**Background**

A marine research institute does intervention trials at sea from small workboats. It needs a compact electric work-class ROV with two seven-function arms, because these boats have neither a large crane nor deck hydraulics. The maker is a small workshop for subsea equipment. It has no budget for moulds, forming dies or casting patterns, and two fitters do all assembly. Volume: 6 vehicles a year.

**Goals**

- Work at 1000 m.
- Each arm carries 10 kg under water at full reach.
- One arm reaches at least 1.5 m from its base axis. The other works closer in and reaches at least 1.3 m.
- Both hands grasp objects up to 120 mm across.
- Hold station in a current of 0.4 m/s from any side.
- If power or link fails, the arms hold their load. The unloaded vehicle floats level and rises by itself, with 5 to 20 kg of buoyancy.
- Bow lamps and cameras can be re-aimed by hand on deck.
- Any arm drive can be exchanged with hand tools.

**Constraints**

- Stowed size at most 2.4 m long, 1.25 m wide and 1.3 m high.
- At most 900 kg in air, ready to dive.
- Lifted at one point by a 2 t bow shackle; the sling may lead 10° to the side.
- The tether brings 8 kW at 750 V DC and an optical fibre. On-board equipment runs on 48 V DC.
- Seawater from 2 to 30 °C.
- Works cost below 350,000 euros a vehicle.

# The design

**What depth, load and current ask**

1. *Pressure.* 1000 m is about 10 MPa. Anything dry needs a thick wall, and every moving shaft would carry that pressure.
2. *Arm load.* 10 kg at the long arm's full reach, 1.51 m from its shoulder, asks 10 × 9.81 × 1.51 = 148 N m. I estimate the arm's own weight at 290 N m in air. Even steel loses 13% of its weight in water, so the shoulder needs about 400 N m there.
3. *Current.* Taken as a solid box seen cornerwise, the vehicle shows 2.7 m². With a drag factor of 1.2, 0.4 m/s gives ½ × 1025 × 1.2 × 2.7 × 0.4² = 266 N.

**Float above, weight below**

4. *Foam.* The float lies on top and the pressure housings and trim weights lie low, which puts buoyancy an estimated 250 mm above the centre of mass. Common foam would crush, so it is syntactic foam of 0.4 g/cm³. Its 566 litres lift 566 × (1.025 − 0.4) = 354 kg.
5. *Frame.* A welded bottom frame carries arms and housings; a welded deck carries float and thrusters. Side plates of 12 mm join them with screws. One big weldment would shut the fitters out of the bay.
6. *Lift.* Two 50 mm square posts take the pull from the eye down to the floor, so the float carries none of it. With the sling 10° to the side, 1.33 kN on 307 mm bends the 80 × 12 eye with 32 MPa, plus 8 in tension.
7. *Flooding.* Closed frame tubes have flood and air holes, so trim hardly changes with depth.

**Eight equal thrusters**

8. *Four horizontal, at 45°.* Each gives 270 N. A cornerwise current is the worst case, because only one pair then points along it; one of the two covers the 266 N, and its reversed partner adds to it and balances the turn. Two along and two across would give 540 N ahead. The X gives 4 × 270 × 0.707 = 764 N ahead or sideways, less what reversed propellers lose.
9. *Four vertical.* Two would lift the loads, but couldn't trim the vehicle. Two full loads at full reach tip it with about 480 N m; pairs 998 mm apart can answer with at most 2 × 270 × 0.998 = 539 N m. The weight of the outstretched arms comes on top, so the vehicle then noses down until its low centre of mass balances it.
10. *Direct drive in oil.* A Ø160 propeller takes 4.7 N m at 1500 rpm from a motor rated at 4.8, so no gearbox is needed.

**Oil where things turn, air where electronics need it**

11. *Arm drives, thrusters and junction boxes* are oil-filled, 0.4 bar above the sea. A dry slew joint would feel 10 MPa on its Ø90 seal, a thrust of 64 kN.
12. *Two dry housings* hold converters and computers. Their 316 tubes, Ø280 with a Ø242 bore, see about 79 MPa at the bore. The 48 mm thick aluminium lids see about 80 MPa at the centre and about twice that at a port's edge; 6061-T6 yields at about 275. An aluminium tube would weigh 19 kg instead of 57, but I need the weight astern to balance the arms.
13. *Heat.* The converters sit on a cold plate on the stern lid. I estimate their bases at 76 °C in a 30 °C sea.

**Seven functions, two kinds of drive**

14. *Shoulder and elbow.* The size 32 strain wave joint that suits the slew gives 137 N m, a third of the shoulder's need. Electric cylinders between slim arm plates do it: 0.42 N m × 28 × 2π / 5 mm × 0.81 = 12 kN, on a lever that never falls below about 35 mm. To hold the cost down, one cylinder design serves all four places, though an elbow needs less than half its torque.
15. *The other rotary axes* use catalogue strain wave units and frameless motors in three sizes.
16. *Every arm drive* has a spring-applied brake and the same round servo board. Leads are plugged and encoder rings held by set screws, so brake, rings and board come off with keys.

Need against rated torque, with arm weights estimated in air:

- Slew: about 530 N m of tilt × sin 10° of list = 92; gives 137. Its bearing takes 580 N m.
- Shoulder: 440 in air, about 400 in water; gives 415, peak 480.
- Elbow: 92 for the load and about 95 for the arm; gives 220. Its 255 peak stays under the roll bearing's 258.
- Forearm roll and wrist pitch: 48 for the load and about 17 for the hand; give 67.
- Wrist roll: a load 0.2 m off axis asks 20; gives 24.
- Jaw: 170 N on each long pad at a friction of 0.4 holds 136 N, nearly 14 kg.

The cylinders' anchor pins are Ø20: at a 14 kN peak, 7 kN × 12 mm bends them with about 106 MPa. At 22 kN, where the brake slips, it is about 165; 316 yields at 205.

17. *Two hands.* The port arm is long with short fingers, for reaching. The starboard arm is short with long fingers and a wrist camera, for close work.

**Wiring that moves**

18. Each arm has one 30 A oil-filled hose. Its leads pass through the hollow slew and roll shafts, and the hose crosses the shoulder on its axis, so its length hardly changes. The jaw's screw doesn't turn with the hand, so wrist roll needs no slip ring.
19. Two 4 kW converters feed a 48 V side each. Four thrusters at 21 A use a whole side, so the computer shares power between thrust and arms.
20. Bow lamps and small cameras tilt and turn on clamps along a Ø20 bar. Tilt alone would leave them facing dead ahead, so each lug hangs on a slotted plate that two screws lock. It turns 25° to either side; much more would bring a lamp's back against the bar behind it. A lamp raised by more than about 5° meets that bar sooner on one side, and a small camera can be raised by only about 15° before its plug does.

**How the pieces are made**

At six vehicles a year, nothing justifies a mould or pattern.

- Float: routed from foam blocks, sealed and painted.
- Frames: 6061 plate cut by laser, with sawn bar and tube, welded and powder coated.
- Joint and thruster housings: 6061, turned, but for the milled pitch housing; nearly all anodised.
- Turrets, brackets and junction boxes: 6061, milled from blocks. Side plates of the upper arms: cut, then milled.
- Shafts, pins and rods: 316, turned.
- Ducts, domes and compensator pistons: acetal, turned.
- Propellers: sintered PA12, which makes both hands without tooling.
- Fingers: titanium, milled, anodised against galling.
- Bought: motors, reducers, brakes, bearings, ball screws, seals, converters, cameras, lamps, connectors.

**Order of assembly**

1. Weld and coat the frames and the bow guard.
2. Build each arm drive, then cylinders, hands and arms.
3. Close the pressure housings, test them under vacuum and fix them to the floor with the compensators and junction boxes.
4. Screw down the slew joints. Clamp the thrusters to the deck and set it on the lift posts.
5. Add the rest of the arms, side frames and float, then guard rails, bow guard, lamps and cameras.
6. Lay the hoses, fill with oil and bleed.
7. Trim in the pool. Every trim weight comes off with two screws.

**Check against the brief**

- 1000 m: stresses allow it, 79 MPa of 205 in the tubes and about 160 of 275 in the lids; pressure test to come. The parts list names no depth for the bought lamps, cameras, pan and tilt unit, beacons, transponder and Doppler log; their makers must confirm it before release.
- 10 kg an arm under water: to be tested; the long shoulder needs about 400 of its 415 N m, and the wrist pitch behind the long fingers up to 65 of its 67, on estimated arm weights. In air the long shoulder exceeds its rated torque and may lift this only briefly.
- Reach: met, 1.68 m and 1.54 m.
- Grasp: met by the long fingers, whose pads splay about 20° each on 120 mm, while a friction of 0.4 holds up to 22°; missed by the short ones. These open 143 mm at their tips, but their pads splay as they open; at a friction of 0.4 they hold round objects only up to about 65 mm. The port hand needs long fingers too, and its upper arm must lose the 102 mm they add, so that the shoulder's load doesn't rise. Stowed as now, that hand would hang below the skids, so its stowed pose has to be worked out anew.
- Current: 270 N against 266 with one thruster; to be tested.
- Holding without power: the cylinder brake holds 17.6 kN against 12, the slew's 1.2 × 160 = 192 N m against 92, and the jaw needs 0.77 of its brake's 1.2 N m; to be tested.
- Buoyancy: 13 kg by calculation, floating level with the arms stowed; to be trimmed. If power fails with the arms stretched out, it rises nose down, which misses the level float. Can the institute accept that?
- Re-aiming: partly met. Lamps and small cameras tilt by one screw each and turn by two. The low-light camera is fixed and misses it: it needs a mount that tilts and turns, and room for that has to be found between the Doppler log and the zoom camera. The zoom camera turns only by its braked pan and tilt drives, not by hand. Does that serve the institute, or must its mount get a hand clamp?
- Exchange with hand tools: met for a drive with its housing. The stators are bonded in, so a motor alone can't be changed that way.
- Size: met, about 2.15 × 1.11 × 1.16 m over camera, screw heads and transponder.
- Mass: rated at 778 kg, my sum with oil, cables and trim weights, because a crew chooses its crane by it. A rougher estimate of 690 kg would understate the lift by 88 kg. The sum is under 900; to be weighed.
- Lifting: the Ø40 eye takes the shackle and bears the 10° pull, with 40 MPa at a root that welding softens to a yield of about 115; posts, floor and welds are still to be proof-loaded. It hangs about 3° bow down.
- Supply: missed as the limits stand. 83 A from each converter is 7.97 kW, and they lose about 420 W more, which asks 8.4 kW of the tether. The computer's limit must come down to about 7.6 kW in all, 79 A each.
- Temperature: to be tested.
- Cost: not costed; parts and labour must be summed against the 350,000 euros before release. The shared cylinder and servo board, catalogue drives and absence of moulds serve it.

Weak spots I accept:

- Thrusters and arms can't all run at full power together.
- The stern horizontal thrusters cover a little of the vertical jets.
- An arm must unfold, and the other duck, before it swings across the bow.

**What comes next**

The model below still has short fingers on the port hand and a fixed low-light camera. The new port arm with its stowed pose, the mount for that camera, the lower current limit, the cost sum, the makers' depth ratings and the institute's answers on the nose-down ascent and the zoom camera hold up its release.

design.py (build123d, millimetres) builds the pieces and their assembly, and ends with product, the parts list, where each made piece names the folder of its shop programs. Its other words: bodies: what moves as one, the first standing still; joins: how the copies of a body hold; joints: a tree, each at 0 in the pose drawn; loops: pins that close a linkage; couples: gears, screws, belts and cables; cables: drawn only; order: each copy with the way it comes from, and how far; show: about six seconds of the product at work; yearly: how many are made in a year; spec: the ratings, loads, sizes and flows of such a product; drives: what moves each axis; tools: tool points with their payload; balances: it walks, flies, swims or balances. Part 1 of 6:

FILE: design.py
"""Compact electric work ROV with two seven-function arms. x to port, y astern, z up, the skids on z = 0."""
import math
from collections import defaultdict
from contextlib import contextmanager
from types import SimpleNamespace as Sizes

from build123d import *


# ---- Float: syntactic foam for 1000 m, 0.4 g/cm3, in two glued halves
FLOAT_HALF, FLOAT_BOW, FLOAT_STERN = 528, -835, 775
DECK_TOP, FLOAT_SEAM, FLOAT_TOP = 690, 901, 1112
FLOAT_BEVEL, FLOAT_BLEND, BOW_RADIUS, RIM_RADIUS = 60, 30, 150, 8
WELL_X, WELL_YS, WELL_R = 348, (-478, 520), 106
LIFT_Y, LIFT_SLOT = 45, (240, 104)
HOLLOW_HALF, HOLLOW_Y, HOLLOW_R = 155, (130, 700), 30  # a flooded trim pocket in the lower half; its air escapes by the lifting slot
TIE_ROD_YS, TIE_ROD_LENGTH, EYE_NUT_TURNS, FLOAT_WASHER = (-366, 366), 450, (90, 0), (60, 10.5, 3)
MAT_X, MAT_Y, MAT_T, MAT_CORNER_R = (146, 294), (-408, 370), 2, 135

# ---- Frame
PLATE, THIN_PLATE = 12, 8
FRAME_X, SKID_T, SKID_W, SKID_Y = 530, 12, 40, (-945, 725)  # FRAME_X: inner face of the side frames
SIDE_OUTLINE = [(-978, 12), (724, 12), (724, 70, 20), (566, 505, 5), (598, 505, 5), (765, 640, 8), (765, 668, 5), (600, 668, 20), (570, 690, 20), (-778, 690, 5)]
SIDE_WINDOWS = [[(-888, 97, 12), (652, 97, 12), (462, 625, 12), (-724, 625, 12)], [(565, 535, 6), (592, 535, 6), (712, 636, 4), (528, 636, 6)]]
GUARD_OUTLINE = [(-1018, 1064, 12), (-1030, 1026, 20), (-934, 778, 15), (-785, 655, 10), (-660, 632, 8), (-660, 690, 5), (-738, 700, 20), (-762, 756, 20), (-845, 988, 12),
                 (745, 988, 12), (706, 806, 60), (500, 690, 5), (500, 632, 8), (590, 632, 15), (774, 762, 40), (816, 921, 100), (825, 1064, 8)]
GUARD_SLOTS, GUARD_SLOT_W = [((-948, 938), (-905, 836)), ((-868, 890), (-826, 790))], 32
GUARD_HOLE_D, GUARD_HOLE_Z, GUARD_HOLE_Y, GUARD_HOLE_PITCH, GUARD_HOLE_PAIR, GUARD_PAIRS = 36, 1027, -727, 187, 56, 8
GUARD_SCREWS = [(-762, 672), (-722, 665), (-682, 658), (522, 668), (562, 658)]
LOW_RAIL, LOW_RAIL_Y, LOW_SCREW_Z = (20, 80), (-945, 712), 57
LOW_SCREW_YS = [-850 + 184 * k for k in range(9)]
TOP_RAIL, TOP_RAIL_Y, TOP_SCREW_Z, TOP_SCREW_YS = (15, 50), (-770, 752), 655, (-600, -380, -85, 210, 440)
SKID_SCREW_YS = [-890 + 520 * k for k in range(4)]
ANODE_Y, ANODE_W, ANODE_SCREW_YS = (-390, 226), 20, (-330, 166)
RAIL_ANODE_YS = (-210, 130)  # inside the low and the top rails: each weldment has anodes of its own
TUBE, TUBE_WALL, BOW_TUBE_Y, BOW_TUBE_LENGTH = 40, 3, -985, 1000
TUBE_TOP = SKID_T + TUBE
FLOOD_D, FLOOD_IN, VENT_LAND = 10, 40, 1  # flood and air holes of the tubes; from their ends; wall left over an air hole, inside
FLOOR_TUBE_YS, STERN_TUBE_Y = (-855, -407, LIFT_Y, 345), 692
FLOOR_SCREW_XS = (-260, 0, 260)
BEAM_YS = (-690, -100, 190, 727)
FLOOR_T, FLOOR_HALF, FLOOR_Y, FLOOR_TONGUE, FLOOR_TAIL = 10, 445, (-805, 365), (290, -875), (330, 730)
FLOOR_TOP = TUBE_TOP + FLOOR_T
FLOOR_WINDOWS = [(95, 235, -820, -440), (270, 415, -605, -440), (50, 415, -375, -285), (50, 280, -215, 10), (315, 415, -215, -145), (315, 415, -75, 10), (50, 280, 185, 315), (50, 280, 420, 615)]
FLOOR_HOLE_D, FLOOR_HOLES = 28, [(x, y) for x in (-400, -360, -320, -280) for y in (-685, -725, -765)]  # the starboard bow corner is perforated
CORNER_WINDOW = (270, 415, -775, -675)
DECK_WINDOWS = [(60, 480, -800, -725), (50, 200, -655, -510), (60, 480, -335, -135), (110, 480, -65, 155), (60, 480, 225, 310), (50, 165, 410, 697)]
POST, POST_WALL, POST_PITCH, HEAD_PLATE, HEAD_SCREWS = 50, 4, 130, (170, 230), (124, 184)  # the deck beams are of the same tube
EYE_Y, EYE_Z, EYE_W, EYE_D = -45, 985, 80, 40  # near the plumb line of the centre of mass; takes a 2 t bow shackle
FIN_Z, TETHER_EYE, TETHER_EYE_W, TETHER_EYE_D = 920, (65, 995), 60, 20
TETHER_WAY_X, TETHER_WAY_D, TETHER_BORE = 31, 32, 24  # one each side of the fin, between the posts, for plugs of 17.4
ARM_PLATE_X, ARM_PLATE_Y = (305, 510), (-1085, -812)
BOW_PLATE_W, BOW_PLATE_HOLE, BOW_PLATE_SCREW_X = 170, 84, 60
WEIGHT, WEIGHT_X, WEIGHT_YS, WEIGHT_HOLES = (70, 166, 18), 475, (462, 630), 110
WEIGHT_LAYERS = (1, 4)  # port and starboard: the pile balances the longer arm
BUMPER, BUMPER_X, BUMPER_SCREWS = (70, 36, 8), 215, (44, 20)
KEEL, KEEL_PITCH, KEEL_SCREWS, KEEL_GRIP = (160, 120, 50), 162, 80, 58  # four trim blocks of 8 kg, which slide out astern

# ---- Bow guard, lamps and cameras
BAR_D, BARS = 20, ((-995, 1047), (-882, 820), (-870, 1005))
CHEEK_X, BRIDGE_Z, BRIDGE_Y, SHELF_Z, SHELF_Y = 81, 1122, (-998, -922), 745, (-935, -845)
CHEEK_OUTLINE = [(BRIDGE_Y[0], BRIDGE_Z), (-1035, 1050, 20), (-1035, 880, 20), (SHELF_Y[0], SHELF_Z), (SHELF_Y[1], SHELF_Z), (-845, 1020, 20), (BRIDGE_Y[1], 1075, 10), (BRIDGE_Y[1], BRIDGE_Z)]
CHEEK_WINDOWS = [[(-1013, 1015, 8), (-1013, 885, 8), (-985, 868, 8), (-865, 868, 8), (-865, 965, 8), (-915, 1015, 8)], [(-945, 797, 6), (-922, 765, 6), (-865, 765, 6), (-865, 797, 6)]]
CHEEK_EYE, CHEEK_EYE_D = (-958, 1086), 48
CLAMP, CLAMP_T, CLAMP_SCREWS, CLAMP_LEAN, CLAMP_LUG, CLAMP_REACH = 56, 15, 38, 30, (8, 24), 83
SWIVEL_R, SWIVEL_SLOT, SWIVEL_END = 21, 23, CLAMP_T + 0.5 + THIN_PLATE  # its slots allow 25 degrees to either side, which at the tilt drawn here keeps lamps and cameras clear of bars and cheeks
LAMP_X, LAMP_D, LAMP_BODY_D, LAMP_DIP, LAMP_GLAND = 228, 110, 56, 25, (0, 12, -72)
SPY_XS, SPY_D, SPY_DIP = (-440, 0, 455), 38, 45  # the clamps of the three small cameras
BEACON_SHELF, BEACON_AT, AERIAL_AT = (-365, -262, -1003, -900), (-328, -945), (-277, -915)
PUCK_Y, PUCK_D, PUCK_H = -958, 66, 34
PAN_Y, PAN_D, PAN_LENGTH, TILT_DROP, TILT_W, CAMERA_DROP = -890, 66, 110, 145, 116, 90
LOW_CAMERA, LOG_Y = (-715, 347), -787  # the camera's saddle (y, z); the Doppler log
LOG_HEAD_D, LOG_SCREWS = 92, 110  # its head looks out level with the underside of the cross tubes

# ---- Thrusters
POD_D, POD_LENGTH, POD_PCD, POD_SEAT_D, POD_SEAT_Z, POD_WALL_Z, POD_ROOM = 102, 150, 94, 98, -125, (-69, -81), 84
POD_BORE, POD_STACK_Z, POD_PLUG_Z, POD_DRIVE_PCD, POD_BLEED_Z, POD_SEAL, DOME_LENGTH = 86, -16, -106, 60, -12.5, (14, 24, 7), 42
CONE_FLANGE, CONE_LENGTH, CONE_BASE_D, HUB_D = 8, 48, 82, 44
POD_LIP_Z, POD_LAND_Z, FACE_SEAL_D, FACE_SEAT_Z = 11.3, (11.5, 49), 28, (21, 29)
SPIDER_T, DUCT_LENGTH, DUCT_D, DUCT_THROAT, DUCT_PCD = 10, 110, 200, 164, 190
PROP_D, PROP_PITCH, PROP_Z, PROP_LENGTH, PROP_PIN_Z, PROP_PIN_D, END_PLAY = 160, 200, 50, 44, 55, 5, 0.3
BLADE = [(15, 28, 12), (32, 38, 9), (50, 50, 6.5), (66, 62, 4.5), (82, 68, 2.5)]  # radius, chord, thickness
BOW_POD, STERN_POD = (195, -410, 372), (300, 420, 545)  # saddles of the horizontal thrusters: their ducts lie between the wells, out of the vertical jets; the stern pair is over the hulls
HANGER_RIB, STERN_HANGER_ROOT = (100, 230), 130
WELL_BRIDGE, WELL_RING = 24, 10  # what the deck keeps in a well to carry its thruster

# ---- Housings, boxes and compensators
HULL_D, HULL_BORE, HULL_SEAT, HULL_LENGTH, HULL_PCD, HULL_LID, HULL_SPIGOT = 280, 242, 244, 462, 262, 24, 24  # at 100 bar: 80 MPa in the tube, 80 in a lid
HULL_SEALS, HULL_CORD, HULL_LEAD_IN, HULL_LEAD_ANGLE = (-8, -17), 4, 3.5, 20
VENT_Y, HULL_ANODE_Y, PROBE_Y, PROBE = 104, -90, -105, (24, 14, 3)
COLD_PLATE, COLD_SCREW_XS, COLD_GRIP = (182, 40, 136), (-66, -22, 22, 66), 24
HULL_X, HULL_Y, HULL_Z, HULL_SADDLE_YS = 165, 692, 255, (385, 650)  # astern, where they slide out once their straps are off
POWER_PORTS = [(62, 36, 20), (-62, 36, 20), (0, 30, 12), (22, 66, 12), (-22, 66, 12), (0, 98, 12)]  # x, y, thread: two feeds, link, two lamps, tether
CONTROL_PORTS = [(x, y, 12) for y in (30, 62) for x in (60, 20, -20, -60)] + [(20, 94, 12), (-60, -2, 12), (-20, 94, 12)]  # link, nine cameras and sensors, fibre
EARTH_AT, STERN_EARTH_X, BOND_SPAN, LUG_T = (50, 92), 106, 80, 0.8
TRAY_T, TRAY_W, TRAY_LENGTH, POWER_TRAY_LENGTH, TRAY_DROP, TRAY_LEG, TRAY_STATIONS, RIB_PITCH = 4, 186, 405, 145, 70, 45, (80, 210, 340), 60
MODULE, MODULE_HOLES, MODULE_FLANGE, BOARD_HOLES = (182, 124), (170, 100), 4, (110, 100)
BOX, BOX_WALL, BOX_FLOOR, BOX_PORT_Z, BOX_X, BOX_Y, LID_T, LID_PORT = (140, 180, 70), 16, 10, 40, 375, 270, 12, (25, 30)
BOX_PORT_RUN_OUT = 3  # the outer ports open into the round corners of the room
CHOPPER_Y, CHOPPER_HIGH, BOX_PROBE = -46, 18, (-25, 50)
GASKET_T, GASKET_FITTED = 2, 1.6
LID_PLUG, SENSOR_LENGTH, FILL_COCK = (-35, -50), 125, (110, 20)
COMP_D, COMP_BORE, COMP_FLANGE, COMP_PCD, COMP_SLEEVE, COMP_CUP, COMP_SEAT_Z = 110, 90, 130, 120, 125, 115, 40
COMPENSATORS = [(320, -640, 225), (-320, -640, 225), (370, -110, 200)]  # their saddles

# ---- Arms
ARM_X, SLEW_Y, SHOULDER_Z, SLEW_OFFSET, ARM_LEAN = 420, -891, 140, 175, 3
LONG_ARM, SHORT_ARM, ELBOW_OFFSET, FOREARM_DROP, ROLL_SEAT = 745, 485, 138, 434, 78
LINK_W, LINK_GAP, LINK_T, FORK_W, PIN_D, ROD_PIN_D, PIN_SEAT = 62, 65.4, 10, 26, 20, 16, 7
LINK_END_R, LINK_BACK, LINK_FRONT, LINK_MARGIN, LINK_BAY = 42, -58, 45, 30, 42
LINK_POCKET = {LONG_ARM: 6, SHORT_ARM: 2}  # the cylinders leave the short arm no room for blocks, so its plates keep more of their thickness
LINK_BLOCKS, BLOCK_T, BLOCK_LENGTH, BLOCK_SCREWS = ((6, 2), (-11, 11)), 30, 152, 4  # in the long arm: x, and the bay of the first screw
SPLITTER, SPLITTER_PORTS, LINK_ANODE_Y, ARM_BELLOWS = (54, 70, 26), 27, 110, (84, 58)
SPLITTER_Y = {LONG_ARM: 540, SHORT_ARM: 242}  # swung across the bow, the long arm's bellows passes beside the cameras
LEVER, ANCHOR_ALONG, SHOULDER_ANCHOR, ELBOW_ANCHOR = 70, 442, -36, 27
SWING, SLEW_OUT, SLEW_IN = 120, 45, 75  # of shoulder and elbow; of the slew
ROLL_FLAT, ROLL_REAR, ROLL_PORT_ANGLE, BRACKET_SCREWS, BRACKET_GRIP = 62, -121, 60, (20, -10, -40, -68), 6
ROLL_PLUGS, ROLL_KEY_ANGLE, ROLL_BOND, BRACKET_DOWELS = ((140, -105), (160, -97)), 143, (180, -43), (5, -54)  # angle and z on the roll housing
FOOT_D, FOOT_W, FOOT_T, FOOT_PCD, FOOT_DOWEL_ANGLE, SLEW_REAR, SLEW_TOP, TURRET_SCREWS = 200, 176, 20, 180, 33, -94, 55, (110, 42)
FOOT_SLOT, FOOT_SLOT_DEPTH, FOOT_VENT_D = (8, 6.05), 10, 5  # for the second dowel
TURRET_T, NECK_D, HUB_BLEED_R = 28, 23, 19.5  # the slew hub's neck brings the arm's plug up through the turret
FOREARM_D, FOREARM_END_D, FOREARM_SEAT, FOREARM_BORE, FOREARM_TUBE, FOREARM_START = 122, 104, 108, 88, 86, 38
FLAT, SCOOP = Sizes(z=220, length=120, level=55), Sizes(z=232, length=96, width=26, level=50)  # on the forearm
DRAIN_D, DRAIN_IN, DRAIN_ANGLE = 8, 7, 300  # the forearm floods, vents and drains by a hole at each end of its bore
PITCH_TOP, PITCH_REAR, PITCH_MID, PITCH_HUB_END, PITCH_CAP_END, PITCH_GROOVE, SPIGOT = 65, -84, -32.5, 34.5, -97.8, (63, 69), 16
YOKE_W, YOKE_D, YOKE_T, YOKE_START, YOKE_SCREWS, WRIST_PLATE_R, WRIST_PLATE_GRIP = 134, 148, 26, 66, (-22, 0, 22), 40, 6.5
WRIST_REAR, JAW_REAR, JAW_STACK_Z, JAW_FRONT, JAW_PCD, JAW_BEARING, JAW_COVER = -112, -147, -110, -105, 82, (25, 37, 10), 12
JAW_WAY, JAW_BORE, SCREW_TAIL, GUIDE_SQUARE, GUIDE_D, GUIDE_Z, GUIDE_FOOT = (29.5, 14, 6), 12, (5, 28), 5.1, 11, (-170.5, -140), (24, 12, 4)  # the screw's square tail slides in a guide on the yoke
CROSSHEAD_BACK, CROSSHEAD_FRONT, NOTCH_FLOOR, SWIVEL_BUSH, SWIVEL_PLAY, CROSS_PIN_D, CROSS_PIN_Z = 16, 10.5, 5.5, (6.04, 8, 8, 12), 0.1, 2, 5.5  # the crosshead swivels on the push rod
PALM_FLOOR, PALM_TOP, PALM_W, FINGER_T, FINGER_PIVOT, FINGER_LEVER, FINGER_SWING, FINGER_PIN_D = 41, 82, 60, 24, (33, 68), 22, 50, 10
SHORT_FINGER, LONG_FINGER, LONG_FINGER_OPEN, FINGER_BUSH, SET_SCREW_Y, JAW_LEAD, PAYLOAD = 78, 180, 14, (12, FINGER_PIN_D + 0.03, 20), 18, 2, 10
BAND_ZS, BAND_EAR, BAND_SLIT, WRIST_CAMERA, WRIST_CAMERA_Z, CAMERA_SEAT = (-136, -34), 8, 4, (54, 48, 165), -108, 81
PORT_POSE, STARBOARD_POSE = Sizes(slew=0, roll=0, pitch=0, lean=55), Sizes(slew=5, roll=88, pitch=90, lean=50)  # lean: of the shoulder, to swing past the bow

# Frameless motors: stator, stack, length over the windings, stator bore, rotor bore, bare rim
MOTOR_50 = Sizes(od=50, stack=14, length=22, gap=35, bore=26, rim=1.6)
MOTOR_60 = Sizes(od=60, stack=10, length=19, gap=43, bore=33, rim=1.8)
MOTOR_85 = Sizes(od=85, stack=13, length=24, gap=63, bore=51, rim=2.2)
MOTOR_100 = Sizes(od=100, stack=15, length=27, gap=75, bore=62, rim=2.5)
MOTOR_POD = Sizes(od=85, stack=46, length=57, gap=63, bore=51, rim=2.2)

# Rotary joints, round hollow strain wave units of size 32, 25 and 17. z = 0 is the seat of the unit's flange
SLEW = Sizes(name="Slew", od=147, flange=11, pcd=132, m=5, body=115, depth=32.5, out_z=25, in_z=-39.5, bore=36, shaft=44, out_d=97, out_pcd=72, out_m=5, hub_screw=20,
             in_d=54, in_pcd=45, in_m=4, ratio=160, motor=MOTOR_100, seal=(90, 110, 12), shell=160, room=120, cap_pcd=140, pilot=52, tube_seat=11)
BIG = Sizes(name="Big", od=115, flange=9, pcd=102, m=4, body=90, depth=27.5, out_z=21, in_z=-33.5, bore=29, shaft=35, out_d=76, out_pcd=57, out_m=4, hub_screw=16,
            in_d=42, in_pcd=35.5, in_m=3, ratio=160, motor=MOTOR_85, seal=(70, 90, 10), shell=136, room=90, cap_pcd=120, pilot=43, tube_seat=11)
PITCH = Sizes(**{**vars(BIG), "shell": 122, "cap_pcd": 106})  # the forearm roll's drive in a slimmer shell
SMALL = Sizes(name="Wrist", od=84, flange=7, pcd=74, m=3, body=64, depth=28.5, out_z=20, in_z=-35.5, bore=19, shaft=24, out_d=54, out_pcd=40, out_m=3, hub_screw=16,
              in_d=32, in_pcd=25.5, in_m=3, ratio=120, motor=MOTOR_60, seal=(50, 62, 7), shell=92, room=72, cap_pcd=JAW_PCD, pilot=32, tube_seat=7)

# The tail of every arm drive: 6803 bearing, brake, encoder rings and servo board, behind the housing's wall
WALL_T, WINDING_ROOM, TAIL_D, TAIL_FLAT, TAIL_PCD, LEAD_R, PILOT_DEPTH = 6.5, 7, 17, 7.8, 42, 21.5, 3
BRAKE_D, BRAKE_T, SPACER, BOARD_D, BOARD_HOLE, BOARD_T, WIRE_TUBE, TUBE_BUSH = 50, 11, 7, 54, 14, 1.6, (12, 9), (13, 12.06, 10)
BRAKE_DISC_D, BRAKE_DISC_T, BRAKE_DISC_ZS = 34, 0.5, (-1.9, -3.2, -4.5)
# The rings' poles are 1.28 wide and run 0.4 over their own chip; at the other chip, 3.8 away, a four-thousandth of that field is left
RING_D, RING_T, RING_GAP, RING_SCREW = 28, 5.3, 1.3, 3.3
TAIL_LENGTH, OUTPUT_RING = BRAKE_T + SPACER - RING_GAP, BRAKE_T + SPACER + BOARD_T + RING_GAP  # from the wall to the faces of the rings
WIRE_TUBE_END = OUTPUT_RING + RING_T  # each ring is set flush with the end of its shaft
BUS_PLUG, MOTOR_PLUG, BRAKE_PLUG, MOTOR_NOTCH, BRAKE_NOTCH = (21, 120), (24.2, 0), (23.8, -92), (26.5, -44), (26.5, -75)  # radius and angle on the servo board
NOTCH_D, LEAD_WAY_D, LEAD_WAY_AT, INTERFACE_BOARD = 6, 7.5, (19.7, 2.6), (124, 114)  # two holes that run together pass the motor's plug, 10.1 x 5, through the wall
PLUG_HIGH = 7.3  # the mated bus plug; every cover leaves 3.5 more for its wires

# Electric cylinders: z = 0 is the rear pin
RAM_LENGTH, RAM_D, RAM_SEAT, RAM_CORNER_D, RAM_TIES, RAM_TANG = 380, 62, 56, 86, 50, 34
RAM_CAP_Z, RAM_STACK_Z, RAM_GEAR_Z, RAM_CARRIER_Z, RAM_BEARING_Z = (17, 26), 91.5, (97, 129), (138, 153), (137, 162)
RAM_BARREL_D, RAM_BORE, RAM_FLANGE_END, RAM_GUIDE_Z, RAM_END, RAM_BEARING_D, RAM_SHOULDER_D = 44, 34, 177, 330, 353, 42, 35
RAM_ROD_D, RAM_PISTON_Z, RAM_ROD_END, RAM_SCREW_END, RAM_PLUG_Y, RAM_LEAD, RAM_RATIO = 25, (186, 204), 358, 322, 19.5, 5, 28
# The rod moves 59 cm3 of oil a stroke: past the piston's flat, round the retainer, through the carrier's holes, along two flutes beside the gearbox, and out by the cap
# At 6 cm3/s and 2 C (50 mPa s) these ways, two connectors and the hose (bore 8, round a lead of 3) cost 0.15 of the bellows' 0.4 bar
PISTON_FLAT, OIL_HOLE_D, OIL_HOLE_PCD, FLUTE_D, FLUTE_PCD, BARREL_FLUTE_PCD, BARREL_FLUTE = 15.5, 3.2, 47.5, 10, 45.8, 41, 7.5
RAM_FORK, RAM_MAGNET, RAM_SENSOR_Z, RAM_SENSOR = 28, (30, 25.05, 2), (194, 338), (14, 8)  # a ring magnet, which the sensor reads however the rod is turned
ROD_BUSH, ROD_GROOVE_D, ROD_GROOVE_Z, WIPER_D, WIPER_T, PENCIL_ANODE = (28, RAM_ROD_D, 12), 32.3, (343.6, 346.8), 32, 4, (12, 40)
SENSOR_CLAMP_ZS, RETAINER_D = (205, 295), 44
BARREL_GAP = 0.4  # barrel and retainer stand off the carrier, so that the tie screws clamp the thrust bearing

# ---- Screws and fits
CLEAR = {3: 3.4, 4: 4.5, 5: 5.5, 6: 6.6, 8: 9}
CLOSE = {3: 3.2, 4: 4.3, 5: 5.3}  # under a sealing screw
CAP_HEAD = {3: 5.5, 4: 7, 5: 8.5, 6: 10, 8: 13}
HEAD_ROOM = {3: 6, 4: 8, 5: 10, 6: 11, 8: 15}
BUTTON_HEAD = {6: (10.5, 3.3), 8: (14, 4.4)}
KEY = {3: 2.5, 4: 3, 5: 4, 6: 5, 8: 6}
SMALL_KEY = {3: 2, 4: 2.5, 5: 3, 6: 4, 8: 5}
DOWEL_D, DOWEL_LENGTH, DOWEL_SLIP, ANODE_HOLE = 6, 16, 6.02, 13
SLIP, BOND, K5, N7 = 0.05, 0.05, 0.01, 0.02  # play of a spigot; of a bonded seat; oversize of a bearing journal; undersize of a bearing seat
EDGE_BREAK = 0.3  # of cut edges that a hand meets
UP, DOWN = (Align.CENTER, Align.CENTER, Align.MIN), (Align.CENTER, Align.CENTER, Align.MAX)
X, Y, Z = Vector(1, 0, 0), Vector(0, 1, 0), Vector(0, 0, 1)
FLIP, HALF_TURN = Rot(180, 0, 0), Rot(0, 0, 180)


# ======== Sketches and features that many pieces share

def polar(r, angle):
    return r * math.cos(math.radians(angle)), r * math.sin(math.radians(angle))


def mean(pair):
    return (pair[0] + pair[1]) / 2


def span(pair):
    return abs(pair[1] - pair[0])


def anticlockwise(points):
    return points if sum(a[0] * b[1] - a[1] * b[0] for a, b in zip(points, points[1:] + points[:1])) > 0 else points[::-1]


def outline(corners, plane=Plane.XY):
    """A polygon through (x, y) or (x, y, radius)."""
    with BuildSketch(plane) as sketch:
        Polygon(*anticlockwise([c[:2] for c in corners]), align=None)
        for x, y, radius in (c for c in corners if len(c) == 3):
            fillet(sketch.vertices().sort_by_distance((x, y, 0))[0], radius)
    return sketch.sketch


def window(x0, x1, y0, y1, r):
    return outline([(x0, y0, r), (x1, y0, r), (x1, y1, r), (x0, y1, r)])


def section(*corners):
    """The half section of a round piece, through (diameter, z) or (diameter, z, chamfer)."""
    points, spots = [], [Vector(c[0] / 2, c[1]) for c in corners]
    for k, corner in enumerate(corners):
        neighbours = (spots[k - 1], spots[(k + 1) % len(spots)])
        points += [spots[k] + (n - spots[k]).normalized() * corner[2] for n in neighbours] if len(corner) == 3 else [spots[k]]
    return outline([(p.X, p.Y) for p in points], Plane.XZ)


def sleeve(od, bore, z0, z1, edge=0):
    """The half section of a plain ring or disc, its outer edges chamfered by edge."""
    broken = (edge,) if edge else ()
    return section((bore, z0), (od, z0, *broken), (od, z1, *broken), (bore, z1))


def spigot(bore, root, tip, cord=2, seals=()):
    """Corners of a spigot for that bore, from root to tip, with the groove of an O-ring in its middle or at each of seals: 25 % squeeze, 75 % fill."""
    d, floor, half = bore - SLIP, bore - 1.5 * cord, math.copysign(0.7 * cord, tip - root)
    grooves = [corner for z in seals or [mean((root, tip))] for corner in ((d, z - half), (floor, z - half), (floor, z + half), (d, z + half))]
    return [(d, root), *grooves, (d, tip, 0.5)]


def facing(point, normal):
    """A place at that point whose z points along normal: out of the work, as a screw's head does."""
    return Plane(point, z_dir=normal).location


def ring(pcd, count, z, start=0, normal=Z):
    return [facing((*polar(pcd / 2, start + 360 * k / count), z), normal) for k in range(count)]


def grid(dx, dy, z, normal=Z, centre=(0, 0)):
    return [facing((centre[0] + i * dx / 2, centre[1] + j * dy / 2, z), normal) for i in (-1, 1) for j in (-1, 1)]


def radial(d, z, angles):
    return [facing((*polar(d / 2, a), z), (*polar(1, a), 0)) for a in angles]


def holes(places, d, depth):
    with Locations(*places):
        Cylinder(d / 2, depth, align=DOWN, mode=Mode.SUBTRACT)


def counterbores(places, d, height):
    with Locations(*places):
        Cylinder(d / 2, height, align=UP, mode=Mode.SUBTRACT)


def screw_seats(places, m, grip, height, fit=CLEAR):
    """Clearance holes with room for a cap screw's head above each place."""
    holes(places, fit[m], grip)
    counterbores(places, HEAD_ROOM[m], height)


def countersinks(places, m, grip):
    holes(places, CLEAR[m], grip)
    with Locations(*places):
        Cone(0, 1.12 * m, 1.12 * m, align=DOWN, mode=Mode.SUBTRACT)


def port(place, m, wall):
    """A tapped port for a connector, spot-faced on a round wall."""
    holes([place], m, wall)
    counterbores([place], m + 8, 3)


def bleed_hole(place, m, wall):
    """A tapped hole for a sealing screw, spot-faced on a round wall."""
    holes([place], m, wall)
    counterbores([place], HEAD_ROOM[m], 3)


def deep_port(place, m, wall, bore):
    """A port in a thick wall: tapped for the connector, and plain from there on."""
    holes([place], m, m + 5)
    holes([place], bore, wall)


def air_way(place, length):
    """Tapped for a sealing screw M4; the tap drill goes on to where the air gathers."""
    holes([place], 4, 10)
    holes([place], 3.3, length)


# ======== Standard parts

def make_screw(m, length):
    with BuildPart() as screw:
        revolve(section((0, -length), (m, -length, 0.1 * m), (m, 0), (CAP_HEAD[m], 0), (CAP_HEAD[m], m, 0.1 * m), (0, m)), Axis.Z)
        with BuildSketch(Plane.XY.offset(m)):
            RegularPolygon(KEY[m] / 2, 6, major_radius=False)
        extrude(amount=-0.55 * m, mode=Mode.SUBTRACT)
    return screw.part


def make_button_screw(m, length):
    d, high = BUTTON_HEAD[m]
    with BuildPart() as screw:
        revolve(section((0, -length), (m, -length, 0.1 * m), (m, 0), (d, 0), (d, 0.15 * high), (0.85 * d, 0.55 * high), (0.5 * d, high), (0, high)), Axis.Z)
        with BuildSketch(Plane.XY.offset(high)):
            RegularPolygon(SMALL_KEY[m] / 2, 6, major_radius=False)
        extrude(amount=-0.6 * high, mode=Mode.SUBTRACT)
    return screw.part


def make_sunk_screw(m, length):
    with BuildPart() as screw:
        revolve(section((0, -length), (m, -length, 0.1 * m), (m, -0.62 * m), (2.24 * m, 0), (0, 0)), Axis.Z)
        with BuildSketch():
            RegularPolygon(SMALL_KEY[m] / 2, 6, major_radius=False)
        extrude(amount=-0.45 * m, mode=Mode.SUBTRACT)
    return screw.part


def make_set_screw(m, length):
    with BuildPart() as screw:
        revolve(section((0, -length), (m, -length, 0.12 * m), (m, 0), (0, 0)), Axis.Z)
        with BuildSketch():
            RegularPolygon(m / 4, 6, major_radius=False)
        extrude(amount=-0.6 * m, mode=Mode.SUBTRACT)
    return screw.part


def make_ring(od, bore, length, edge=0):
    """Spacers, washers, dowels, bushes and the rings of bearings and encoders, standing on z = 0."""
    with BuildPart() as part:
        revolve(sleeve(od, bore, 0, length, edge), Axis.Z)
    return part.part


def make_bearing_inner(bore, od, width):
    return make_ring(bore + 0.32 * (od - bore), bore, width)


def make_bearing_outer(bore, od, width):
    shield, rim = bore + 0.32 * (od - bore) + 0.3, od - 0.3 * (od - bore)
    with BuildPart() as outer:
        revolve(section((shield, 0.3), (rim, 0.3), (rim, 0), (od, 0), (od, width), (rim, width), (rim, width - 0.3), (shield, width - 0.3)), Axis.Z)
    return outer.part


def make_flanged_bush(bore, od, length, flange):
    wall = (od - bore) / 2
    with BuildPart() as bush:
        revolve(section((bore, wall - length), (od, wall - length, 0.4), (od, 0), (flange, 0), (flange, wall), (bore, wall, 0.5)), Axis.Z)
    return bush.part


def make_o_ring(bore, cord):
    with BuildPart() as o_ring:
        Torus((bore + cord) / 2, cord / 2)
    return o_ring.part


def make_lip_seal(d, od, width):
    """Rotary shaft seal to DIN 3760; its open side faces +z."""
    room = od - d
    with BuildPart() as seal:
        revolve(section((od, 0, 0.4), (od, width, 0.4), (d + 0.72 * room, width), (d + 0.72 * room, 0.28 * width), (d + 0.42 * room, 0.28 * width),
                        (d + 0.42 * room, 0.95 * width), (d + 0.25 * room, 0.95 * width), (d, 0.72 * width), (d + 0.22 * room, 0.28 * width), (d + 0.25 * room, 0)), Axis.Z)
    return seal.part


def make_thin_nut(m, across, high):
    with BuildPart() as nut:
        with BuildSketch():
            RegularPolygon(across / 2, 6, major_radius=False)
            Circle(m / 2, mode=Mode.SUBTRACT)
        extrude(amount=high)
    return nut.part


def make_connector(m, dry=False):
    """Bulkhead connector with its keyed plug mated; it seats on z = 0, on its own O-ring. Oil and wires share its bore; a dry one is shut, and holds the sea's pressure."""
    bore = 0 if dry else 0.5 * m
    with BuildPart() as connector:
        revolve(section((bore, -m), (m, -m, 0.5), (m, 0), (1.2 * m, 0), (1.2 * m, m), (1.45 * m, m, 0.5), (1.45 * m, 2.2 * m, 0.5), (1.1 * m, 2.2 * m), (0.9 * m, 3 * m), (bore, 3 * m)), Axis.Z)
        with BuildSketch():
            RegularPolygon(0.75 * m, 6, major_radius=False)
            Circle(0.5 * m, mode=Mode.SUBTRACT)
        extrude(amount=0.6 * m)
    return connector.part


def make_fill_plug():
    """DIN 908 M8x1, with a captive seal under its collar."""
    with BuildPart() as fill_plug:
        revolve(section((0, -8), (8, -8, 0.5), (8, 0), (12, 0), (12, 3, 0.4), (0, 3)), Axis.Z)
        with BuildSketch(Plane.XY.offset(3)):
            RegularPolygon(2, 6, major_radius=False)
        extrude(amount=-4, mode=Mode.SUBTRACT)
    return fill_plug.part


def make_stud_anode(d, high):
    """Its stud bonds it to the bare thread of the piece that it guards."""
    with BuildPart() as anode:
        revolve(section((0, -8), (6, -8, 0.5), (6, 0), (d, 0), (d, high, 2), (0, high)), Axis.Z)
        with BuildSketch(Plane.XY.offset(high)):
            RegularPolygon(KEY[6] / 2, 6, major_radius=False)
        extrude(amount=-4, mode=Mode.SUBTRACT)
    return anode.part


def make_earth_lug():
    with BuildPart() as lug:
        with BuildSketch():
            SlotCenterPoint((2, 0), (0, 0), 10)
            Circle(2.65, mode=Mode.SUBTRACT)
        extrude(amount=LUG_T)
        with Locations(facing((7, 0, 2.6), X)):
            Cylinder(2.5, 10, align=UP)
    return lug.part


def make_stator(motor):
    """Laminations from z = 0 down, with the potted end windings on both faces."""
    over, outer, inner = (motor.length - motor.stack) / 2, motor.od - 2 * motor.rim, motor.gap + 2.6
    with BuildPart() as stator:
        revolve(section((motor.gap, 0), (inner, 0), (inner, over, 1), (outer, over, 1), (outer, 0), (motor.od, 0), (motor.od, -motor.stack), (outer, -motor.stack),
                        (outer, -motor.stack - over, 1), (inner, -motor.stack - over, 1), (inner, -motor.stack), (motor.gap, -motor.stack)), Axis.Z)
        with PolarLocations(motor.gap / 2, 18):  # slot mouths
            Box(2.4, 1.2, motor.stack, align=DOWN, mode=Mode.SUBTRACT)
    return stator.part


def make_rotor(motor):
    with BuildPart() as rotor:
        revolve(sleeve(motor.gap - 1.2, motor.bore, -motor.stack - 2, 2), Axis.Z)
    return rotor.part


# ======== Float

def well_sketch():
    """The four thruster wells, open to the sides, and the lifting slot."""
    with BuildSketch() as wells:
        with Locations(*[(side * (WELL_X + FLOAT_HALF / 2), y) for side in (-1, 1) for y in WELL_YS]):
            SlotCenterToCenter(FLOAT_HALF, 2 * WELL_R)
        with Locations((0, LIFT_Y)):
            SlotOverall(*LIFT_SLOT, rotation=90)
    return wells.sketch


def tie_rod_places(z):
    return [Pos(0, y, z) for y in TIE_ROD_YS]


def make_upper_float():
    shoulder, crown = FLOAT_TOP - FLOAT_BEVEL, FLOAT_HALF - FLOAT_BEVEL
    across = [(FLOAT_HALF, FLOAT_SEAM), (FLOAT_HALF, shoulder, FLOAT_BLEND), (crown, FLOAT_TOP, FLOAT_BLEND)]
    along = [(FLOAT_BOW, FLOAT_SEAM), (FLOAT_STERN, FLOAT_SEAM), (FLOAT_STERN, shoulder, FLOAT_BLEND), (FLOAT_STERN - FLOAT_BEVEL, FLOAT_TOP, FLOAT_BLEND), (FLOAT_BOW, FLOAT_TOP, BOW_RADIUS)]
    with BuildPart() as block:
        extrude(outline(along, Plane.YZ), FLOAT_HALF + 1, both=True)
        extrude(outline(across + [(-x, *rest) for x, *rest in across[::-1]], Plane.XZ), 1000, both=True, mode=Mode.INTERSECT)
        extrude(well_sketch(), FLOAT_TOP + 1, mode=Mode.SUBTRACT)
        inboard = lambda edge: max(abs(v.X) for v in edge.vertices()) < FLOAT_HALF + 1 and FLOAT_BOW + BOW_RADIUS + 1 < edge.center().Y < FLOAT_STERN - 2 * FLOAT_BEVEL
        on_wall = lambda edge: any(abs(abs(edge.center().Y - y) - WELL_R) < 0.1 for y in WELL_YS) or edge.geom_type == GeomType.CIRCLE or abs(edge.center().X) < LIFT_SLOT[1]
        rims = [e for e in block.edges() if inboard(e) and on_wall(e) and e.center().Z > FLOAT_SEAM + 1 and not (e.geom_type == GeomType.LINE and abs(e.tangent_at().Z) > 0.99 and abs(e.center().X) < crown)]
        fillet(rims, RIM_RADIUS)
        holes(tie_rod_places(FLOAT_TOP), 14, FLOAT_TOP)
    return block.part


def make_lower_float():
    with BuildPart() as block:
        with BuildSketch(Plane.XY.offset(DECK_TOP)) as plan:
            add(outline([(-FLOAT_HALF, FLOAT_BOW), (FLOAT_HALF, FLOAT_BOW), (FLOAT_HALF, FLOAT_STERN), (-FLOAT_HALF, FLOAT_STERN)]))
            add(well_sketch(), mode=Mode.SUBTRACT)
            fillet([v for v in plan.vertices() if abs(v.X) > FLOAT_HALF - 1 and FLOAT_BOW + 1 < v.Y < FLOAT_STERN - 1], RIM_RADIUS)
            add(window(-HOLLOW_HALF, HOLLOW_HALF, *HOLLOW_Y, HOLLOW_R), mode=Mode.SUBTRACT)
        extrude(amount=FLOAT_SEAM - DECK_TOP)
        holes(tie_rod_places(FLOAT_SEAM), 14, FLOAT_SEAM)
    return block.part


def make_mat():
    with BuildPart() as mat:
        with BuildSketch():
            add(outline([(MAT_X[0], MAT_Y[0]), (MAT_X[1], MAT_Y[0]), (MAT_X[1], MAT_Y[1]), (MAT_X[0], MAT_Y[1])]))
            with Locations((WELL_X, WELL_YS[0])):
                Circle(MAT_CORNER_R + 30, mode=Mode.SUBTRACT)
        extrude(amount=MAT_T)
    return mat.part


def make_tie_rod():
    with BuildPart() as rod:
        revolve(sleeve(10, 0, -TIE_ROD_LENGTH, 0, 0.6), Axis.Z)
    return rod.part


def make_eye_nut():
    """DIN 582 M10."""
    with BuildPart() as nut:
        revolve(section((0, 0), (25, 0), (22, 12), (0, 12)), Axis.Z)
        with Locations(Pos(0, 0, 25) * Rot(90, 0, 0)):
            Torus(17.5, 5)
        holes([Pos(0, 0, 13)], 10, 13)
    return nut.part


# ======== Side frames and guard rails: drawn in the side view, x along the vehicle and y up

def side_screws():
    return [(y, LOW_SCREW_Z) for y in LOW_SCREW_YS] + [(y, TOP_SCREW_Z) for y in TOP_SCREW_YS]


def make_side_frame():
    with BuildPart() as frame:
        with BuildSketch():
            add(outline(SIDE_OUTLINE))
            for corners in SIDE_WINDOWS:
                add(outline(corners), mode=Mode.SUBTRACT)
        extrude(amount=PLATE)
        holes([Pos(*at, PLATE) for at in side_screws()], CLEAR[8], PLATE)
        holes([Pos(*at, PLATE) for at in GUARD_SCREWS], 8, PLATE)
        holes([facing((y, SIDE_WINDOWS[0][2][1], PLATE / 2), -Y) for y in ANODE_SCREW_YS], 5, 16)
    return frame.part


def make_guard_rail():
    with BuildPart() as rail:
        with BuildSketch():
            add(outline(GUARD_OUTLINE))
            with Locations(*[(GUARD_HOLE_Y + k * GUARD_HOLE_PITCH + side * GUARD_HOLE_PAIR / 2, GUARD_HOLE_Z) for k in range(GUARD_PAIRS) for side in (-1, 1)]):
                Circle(GUARD_HOLE_D / 2, mode=Mode.SUBTRACT)
            for top, bottom in GUARD_SLOTS:
                SlotCenterPoint((Vector(top) + Vector(bottom)) / 2, top, GUARD_SLOT_W, mode=Mode.SUBTRACT)
        extrude(amount=THIN_PLATE)
        holes([Pos(*at, THIN_PLATE) for at in (*GUARD_SCREWS, *BARS)], CLEAR[8], THIN_PLATE)
    return rail.part


def make_anode():
    with BuildPart() as anode:
        with Locations((0, mean(ANODE_Y), 0)):
            Box(ANODE_W, span(ANODE_Y), PLATE, align=DOWN)
        holes([Pos(0, y, 0) for y in ANODE_SCREW_YS], CLEAR[5], PLATE)
    return anode.part


# ======== Bottom frame

def make_low_rail():
    with BuildPart() as rail:
        with Locations((0, mean(LOW_RAIL_Y), SKID_T)):
            Box(LOW_RAIL[0], span(LOW_RAIL_Y), LOW_RAIL[1], align=UP)
        holes([facing((LOW_RAIL[0] / 2, y, LOW_SCREW_Z), X) for y in LOW_SCREW_YS], 8, LOW_RAIL[0])
        holes([facing((LOW_RAIL[0] / 2, y, LOW_SCREW_Z), X) for y in RAIL_ANODE_YS], 6, LOW_RAIL[0])
        holes([facing((0, y, SKID_T), -Z) for y in SKID_SCREW_YS], 6, 18)
    return rail.part


def skid_screws():
    return [facing(((LOW_RAIL[0] - SKID_W) / 2, y - mean(SKID_Y), 0), -Z) for y in SKID_SCREW_YS]


def make_skid():
    with BuildPart() as skid:
        Box(SKID_W, span(SKID_Y), SKID_T, align=UP)
        countersinks(skid_screws(), 6, SKID_T)
    return skid.part


def box_tube(size, wall, length, screw_xs=(), vented=False):
    """Square tube along x, with a hole near each end by which it floods. Screws go in from below and clamp its top wall only."""
    flood_xs = [side * (length / 2 - FLOOD_IN) for side in (-1, 1)]
    with BuildPart() as tube:
        with BuildSketch(Plane.YZ):
            RectangleRounded(size, size, wall)
            Rectangle(size - 2 * wall, size - 2 * wall, mode=Mode.SUBTRACT)
        extrude(amount=length / 2, both=True)
        holes([facing((x, 0, -size / 2), -Z) for x in flood_xs], FLOOD_D, wall)
        if vented:  # a level tube with closed ends lets its air out at the top of its aft wall
            holes([facing((x, size / 2, size / 2 - wall - VENT_LAND - FLOOD_D / 2), Y) for x in flood_xs], FLOOD_D, wall)
        if screw_xs:
            holes([Pos(x, 0, size / 2) for x in screw_xs], CLEAR[8], wall)
            holes([facing((x, 0, -size / 2), -Z) for x in screw_xs], 16, wall)
    return tube.part


def make_cross_tube():
    return box_tube(TUBE, TUBE_WALL, 2 * (FRAME_X - LOW_RAIL[0]), FLOOR_SCREW_XS, vented=True)


def bumper_place():
    """On the front of the bow tube, from the tube's middle."""
    return Plane((BUMPER_X, -TUBE / 2, 0), X, -Y).location


def make_bow_tube():
    bar = box_tube(TUBE, TUBE_WALL, BOW_TUBE_LENGTH, (-BOW_PLATE_SCREW_X, BOW_PLATE_SCREW_X))
    with BuildPart() as tube:
        add(bar)
        chamfer([edge for end in (0, -1) for edge in tube.faces().sort_by(Axis.X)[end].edges()], EDGE_BREAK)
        holes([bumper_place() * place for place in grid(*BUMPER_SCREWS, 0)], 3, TUBE_WALL)
    return tube.part


def make_bumper():
    with BuildPart() as bumper:
        Box(*BUMPER, align=UP)
        holes(grid(*BUMPER_SCREWS, BUMPER[2]), CLEAR[3], BUMPER[2])
    return bumper.part


def foot_screws(z):
    return ring(FOOT_PCD, 4, z, 45)


def foot_dowels(z):
    return [Pos(*polar(FOOT_PCD / 2, angle), z) for angle in (FOOT_DOWEL_ANGLE, 180 - FOOT_DOWEL_ANGLE)]


def make_arm_plate():
    with BuildPart() as plate:
        extrude(window(ARM_PLATE_X[0] - ARM_X, ARM_PLATE_X[1] - ARM_X, ARM_PLATE_Y[0] - SLEW_Y, ARM_PLATE_Y[1] - SLEW_Y, 35), PLATE / 2, both=True)
        holes(foot_screws(PLATE / 2), 8, PLATE)
        holes(foot_dowels(PLATE / 2), DOWEL_D, PLATE)
    return plate.part


def make_bow_plate():
    half, front, back = BOW_PLATE_W / 2, BOW_TUBE_Y - TUBE / 2, FLOOR_TONGUE[1] - 2
    with BuildPart() as plate:
        extrude(window(-half, half, front, back, 15), FLOOR_T)
        holes([Pos(0, mean((front, back)), FLOOR_T)], BOW_PLATE_HOLE, FLOOR_T)
        holes([Pos(side * BOW_PLATE_SCREW_X, BOW_TUBE_Y, FLOOR_T) for side in (-1, 1)], 8, FLOOR_T)
    return plate.part


def weight_screws(z):
    return [Pos(0, y + side * WEIGHT_HOLES / 2, z) for y in WEIGHT_YS for side in (-1, 1)]


def make_weight_shelf():
    with BuildPart() as shelf:
        extrude(window(-WEIGHT[0] / 2, WEIGHT[0] / 2, FLOOR_TUBE_YS[-1] + 22, STERN_TUBE_Y + TUBE / 2, 3), THIN_PLATE)
        holes(weight_screws(THIN_PLATE), 6, THIN_PLATE)
    return shelf.part


def keel_seats():
    """Two blocks lie on the floor against a stern hull saddle; in the saddle's frame."""
    return [Pos(side * KEEL_PITCH / 2, FLOOR_TOP - HULL_Z, PLATE / 2) * Rot(-90, 0, 180) for side in (-1, 1)]


def keel_screws(y, normal=Y):
    return [facing((side * KEEL_SCREWS / 2, y, KEEL[2] / 2), normal) for side in (-1, 1)]


def make_keel_weight():
    """Coated all over, so that it draws no current from the frame."""
    with BuildPart() as weight:
        Box(*KEEL, align=(Align.CENTER, Align.MIN, Align.MIN))
        screw_seats(keel_screws(KEEL_GRIP), 6, KEEL_GRIP, KEEL[1])
    return weight.part


def make_trim_weight():
    with BuildPart() as weight:
        Box(*WEIGHT, align=UP)
        screw_seats([Pos(0, side * WEIGHT_HOLES / 2, 9) for side in (-1, 1)], 6, 9, WEIGHT[2])
    return weight.part


# ======== Floor, lift column and top frame

def box_feet(z, normal=Z, centre=(0, 0)):
    return grid(BOX[0] - BOX_WALL, BOX[1] / 2, z, normal, centre)


def log_screws(z, normal=Z):
    return [facing((side * LOG_SCREWS / 2, LOG_Y, z), normal) for side in (-1, 1)]


def floor_screws(z, normal=Z):
    return [facing((x, y, z), normal) for x in FLOOR_SCREW_XS for y in (*FLOOR_TUBE_YS, STERN_TUBE_Y)]


def make_floor():
    half, (front, back), (tongue, tip), (tail, end) = FLOOR_HALF, FLOOR_Y, FLOOR_TONGUE, FLOOR_TAIL
    edge = [(tongue, tip, 10), (tongue, front, 10), (half, front, 20), (half, back, 10), (tail, back, 10), (tail, end, 10)]
    with BuildPart() as floor:
        with BuildSketch():
            add(outline(edge + [(-x, y, r) for x, y, r in edge[::-1]]))
            for x0, x1, y0, y1 in FLOOR_WINDOWS:
                for side in (-1, 1):
                    add(window(side * x0, side * x1, y0, y1, 25), mode=Mode.SUBTRACT)
            add(window(-60, 60, -680, -440, 25), mode=Mode.SUBTRACT)
            add(window(*CORNER_WINDOW, 25), mode=Mode.SUBTRACT)
        extrude(amount=FLOOR_T)
        holes([Pos(*at, FLOOR_T) for at in FLOOR_HOLES], FLOOR_HOLE_D, FLOOR_T)
        holes([Pos(0, LOG_Y, FLOOR_T)], LOG_HEAD_D + 2, FLOOR_T)
        holes(floor_screws(FLOOR_T), 8, FLOOR_T)
        holes(log_screws(FLOOR_T) + [p for side in (-1, 1) for p in box_feet(FLOOR_T, Z, (side * BOX_X, BOX_Y))], CLEAR[6], FLOOR_T)
    return floor.part


def saddle_screws(d, y):
    return [facing((side * (d / 2 + 14), y, 0), Y) for side in (-1, 1)]


def make_saddle(d, height, solid=False):
    """An upright that carries a round housing of diameter d; the housing's axis is z."""
    half = d / 2 + 22
    with BuildPart() as saddle:
        with BuildSketch():
            Rectangle(2 * half, height, align=(Align.CENTER, Align.MAX))
            Circle(d / 2, mode=Mode.SUBTRACT)
            if height - d / 2 > 80 and not solid:
                add(window(-half + 24, half - 24, -height + 24, -d / 2 - 22, 14), mode=Mode.SUBTRACT)
        extrude(amount=PLATE / 2, both=True)
        holes(saddle_screws(d, 0), 6, 20)
        if d == HULL_D:  # for the trim blocks astern, and for anodes forward
            holes([seat * place for seat in keel_seats() for place in keel_screws(0)], 6, PLATE)
    return saddle.part


def make_bow_hanger():
    return make_saddle(POD_SEAT_D, DECK_TOP - PLATE - BOW_POD[2], solid=True)


def make_hanger_rib():
    """It takes a bow thruster's push up into the deck."""
    wide, high = HANGER_RIB
    with BuildPart() as rib:
        extrude(outline([(0, 8), (8, 0), (wide, 0), (wide, 12), (12, high), (0, high)]), THIN_PLATE / 2, both=True)
    return rib.part


def make_stern_hanger():
    """It leans inboard, so that its root is welded to the deck beside the well."""
    half, height = POD_SEAT_D / 2 + 22, DECK_TOP - PLATE - STERN_POD[2]
    with BuildPart() as hanger:
        with BuildSketch():
            add(outline([(-half, 0), (half, 0), (STERN_HANGER_ROOT, -height), (0, -height), (-half, -40, 20)]))
            Circle(POD_SEAT_D / 2, mode=Mode.SUBTRACT)
        extrude(amount=PLATE / 2, both=True)
        holes(saddle_screws(POD_SEAT_D, 0), 6, 20)
    return hanger.part


def make_saddle_cap(d):
    """It stands 1 off the saddle, so that its screws squeeze the housing."""
    with BuildPart() as cap:
        with BuildSketch():
            Circle(d / 2 + 8)
            Rectangle(d + 44, 2 * 16)
            Circle(d / 2, mode=Mode.SUBTRACT)
            with Locations((0, 1)):
                Rectangle(2 * d, d, align=(Align.CENTER, Align.MAX), mode=Mode.SUBTRACT)
        extrude(amount=PLATE / 2, both=True)
        holes(saddle_screws(d, 16), CLEAR[6], 16)
    return cap.part


HEAD_Z = DECK_TOP - 2 * PLATE


def make_lift_post():
    return box_tube(POST, POST_WALL, HEAD_Z - FLOOR_TOP)

def tether_ways(z):
    """Power goes down to port, the fibre to starboard."""
    return [Pos(side * TETHER_WAY_X, 0, z) for side in (-1, 1)]


def make_head_plate():
    with BuildPart() as plate:
        with BuildSketch():
            RectangleRounded(*HEAD_PLATE, 15)
        extrude(amount=PLATE)
        holes(grid(*HEAD_SCREWS, PLATE), CLEAR[8], PLATE)
        holes(tether_ways(PLATE), TETHER_WAY_D, PLATE)
    return plate.part


def make_lifting_eye():
    """It stands across the vehicle."""
    high = EYE_Z - HEAD_Z - PLATE
    with BuildPart() as eye:
        with BuildSketch():
            Rectangle(EYE_W, high, align=(Align.CENTER, Align.MIN))
            with Locations((0, high)):
                Circle(EYE_W / 2)
                Circle(EYE_D / 2, mode=Mode.SUBTRACT)
        extrude(amount=PLATE / 2, both=True)
    return eye.part


def make_tether_fin():
    """Drawn in the side view. It braces the lifting eye fore and aft; the tether's cable grip is shackled to its hole."""
    foot, front, (y, z), r = HEAD_Z + PLATE, EYE_Y + PLATE / 2, TETHER_EYE, TETHER_EYE_W / 2
    with BuildPart() as fin:
        extrude(outline([(front, foot), (y + r, foot), (y + r, z + r, r - 2), (y - r, z + r, r - 2), (y - r, FIN_Z, r), (front, FIN_Z)]), PLATE / 2, both=True)
        holes([Pos(y, z, PLATE / 2)], TETHER_EYE_D, PLATE)
    return fin.part


def upright_pods():
    """The saddles of the vertical thrusters in the deck: z up, y toward the open side of the well."""
    return [Pos(side * WELL_X, y, 0) * Rot(0, 0, -90 * side) for side in (-1, 1) for y in WELL_YS]


def make_deck():
    with BuildSketch() as well:  # open all round the thruster, but for a slim bridge
        Circle(WELL_R)
        Rectangle(2 * WELL_R, 2 * WELL_BRIDGE, mode=Mode.SUBTRACT)
        Circle(POD_SEAT_D / 2 + WELL_RING, mode=Mode.SUBTRACT)
        fillet([v for v in well.vertices() if abs(v.Y + WELL_BRIDGE) < 0.01], 6)
        Rectangle(2 * WELL_R, FRAME_X, align=(Align.CENTER, Align.MIN))
        Circle(POD_SEAT_D / 2)
    with BuildPart() as deck:
        with BuildSketch():
            add(window(-FRAME_X, FRAME_X, FLOAT_BOW, FLOAT_STERN, 8))
            for x0, x1, y0, y1 in DECK_WINDOWS:
                for side in (-1, 1):
                    add(window(side * x0, side * x1, y0, y1, 25), mode=Mode.SUBTRACT)
            add(window(-EYE_W / 2 - 7, EYE_W / 2 + 7, EYE_Y - PLATE / 2 - 7, TETHER_EYE[0] + TETHER_EYE_W / 2 + 7, 6), mode=Mode.SUBTRACT)
            with Locations((0, LIFT_Y)):
                SlotCenterToCenter(2 * TETHER_WAY_X, TETHER_WAY_D + 16, mode=Mode.SUBTRACT)
            with Locations(*upright_pods()):
                add(well.sketch, mode=Mode.SUBTRACT)
        extrude(amount=PLATE / 2, both=True)
        holes([pod * place for pod in upright_pods() for place in saddle_screws(POD_SEAT_D, 0)], 6, 20)
        holes(tie_rod_places(PLATE / 2), 10, PLATE)
        holes(grid(*HEAD_SCREWS, PLATE / 2, Z, (0, LIFT_Y)), 8, PLATE)
    return deck.part


def make_top_rail():
    with BuildPart() as rail:
        with Locations((0, mean(TOP_RAIL_Y), DECK_TOP - PLATE)):
            Box(TOP_RAIL[0], span(TOP_RAIL_Y), TOP_RAIL[1], align=DOWN)
        holes([facing((TOP_RAIL[0] / 2, y, TOP_SCREW_Z), X) for y in TOP_SCREW_YS], 8, TOP_RAIL[0])
        holes([facing((TOP_RAIL[0] / 2, y, TOP_SCREW_Z), X) for y in RAIL_ANODE_YS], 6, TOP_RAIL[0])
    return rail.part


def make_deck_beam():
    return box_tube(POST, POST_WALL, 2 * (FRAME_X - TOP_RAIL[0]), vented=True)


# ======== Bow guard, lamps and cameras

def make_bow_bar():
    half = FRAME_X + PLATE
    with BuildPart() as bar:
        Cylinder(BAR_D / 2, 2 * half)
        holes([Pos(0, 0, half), facing((0, 0, -half), -Z)], 8, 24)
    return bar.part


def make_bow_cheek():
    with BuildPart() as cheek:
        with BuildSketch():
            add(outline(CHEEK_OUTLINE))
            for corners in CHEEK_WINDOWS:
                add(outline(corners), mode=Mode.SUBTRACT)
        extrude(amount=THIN_PLATE)
        holes([Pos(*CHEEK_EYE, THIN_PLATE)], CHEEK_EYE_D, THIN_PLATE)
        holes([Pos(*at, THIN_PLATE) for at in BARS], BAR_D + 0.3, THIN_PLATE)
    return cheek.part


def unit_screws(y, z, normal=Z):
    """The two screws of the transponder, and of the pan and tilt unit."""
    return [facing((side * 22, y, z), normal) for side in (-1, 1)]


def make_bow_shelf(ys, unit_y):
    half = CHEEK_X + THIN_PLATE
    with BuildPart() as shelf:
        extrude(window(-half, half, *ys, 2), THIN_PLATE)
        holes(unit_screws(unit_y, THIN_PLATE), CLEAR[6], THIN_PLATE)
        holes([Pos(0, unit_y, THIN_PLATE)], 16, THIN_PLATE)
    return shelf.part
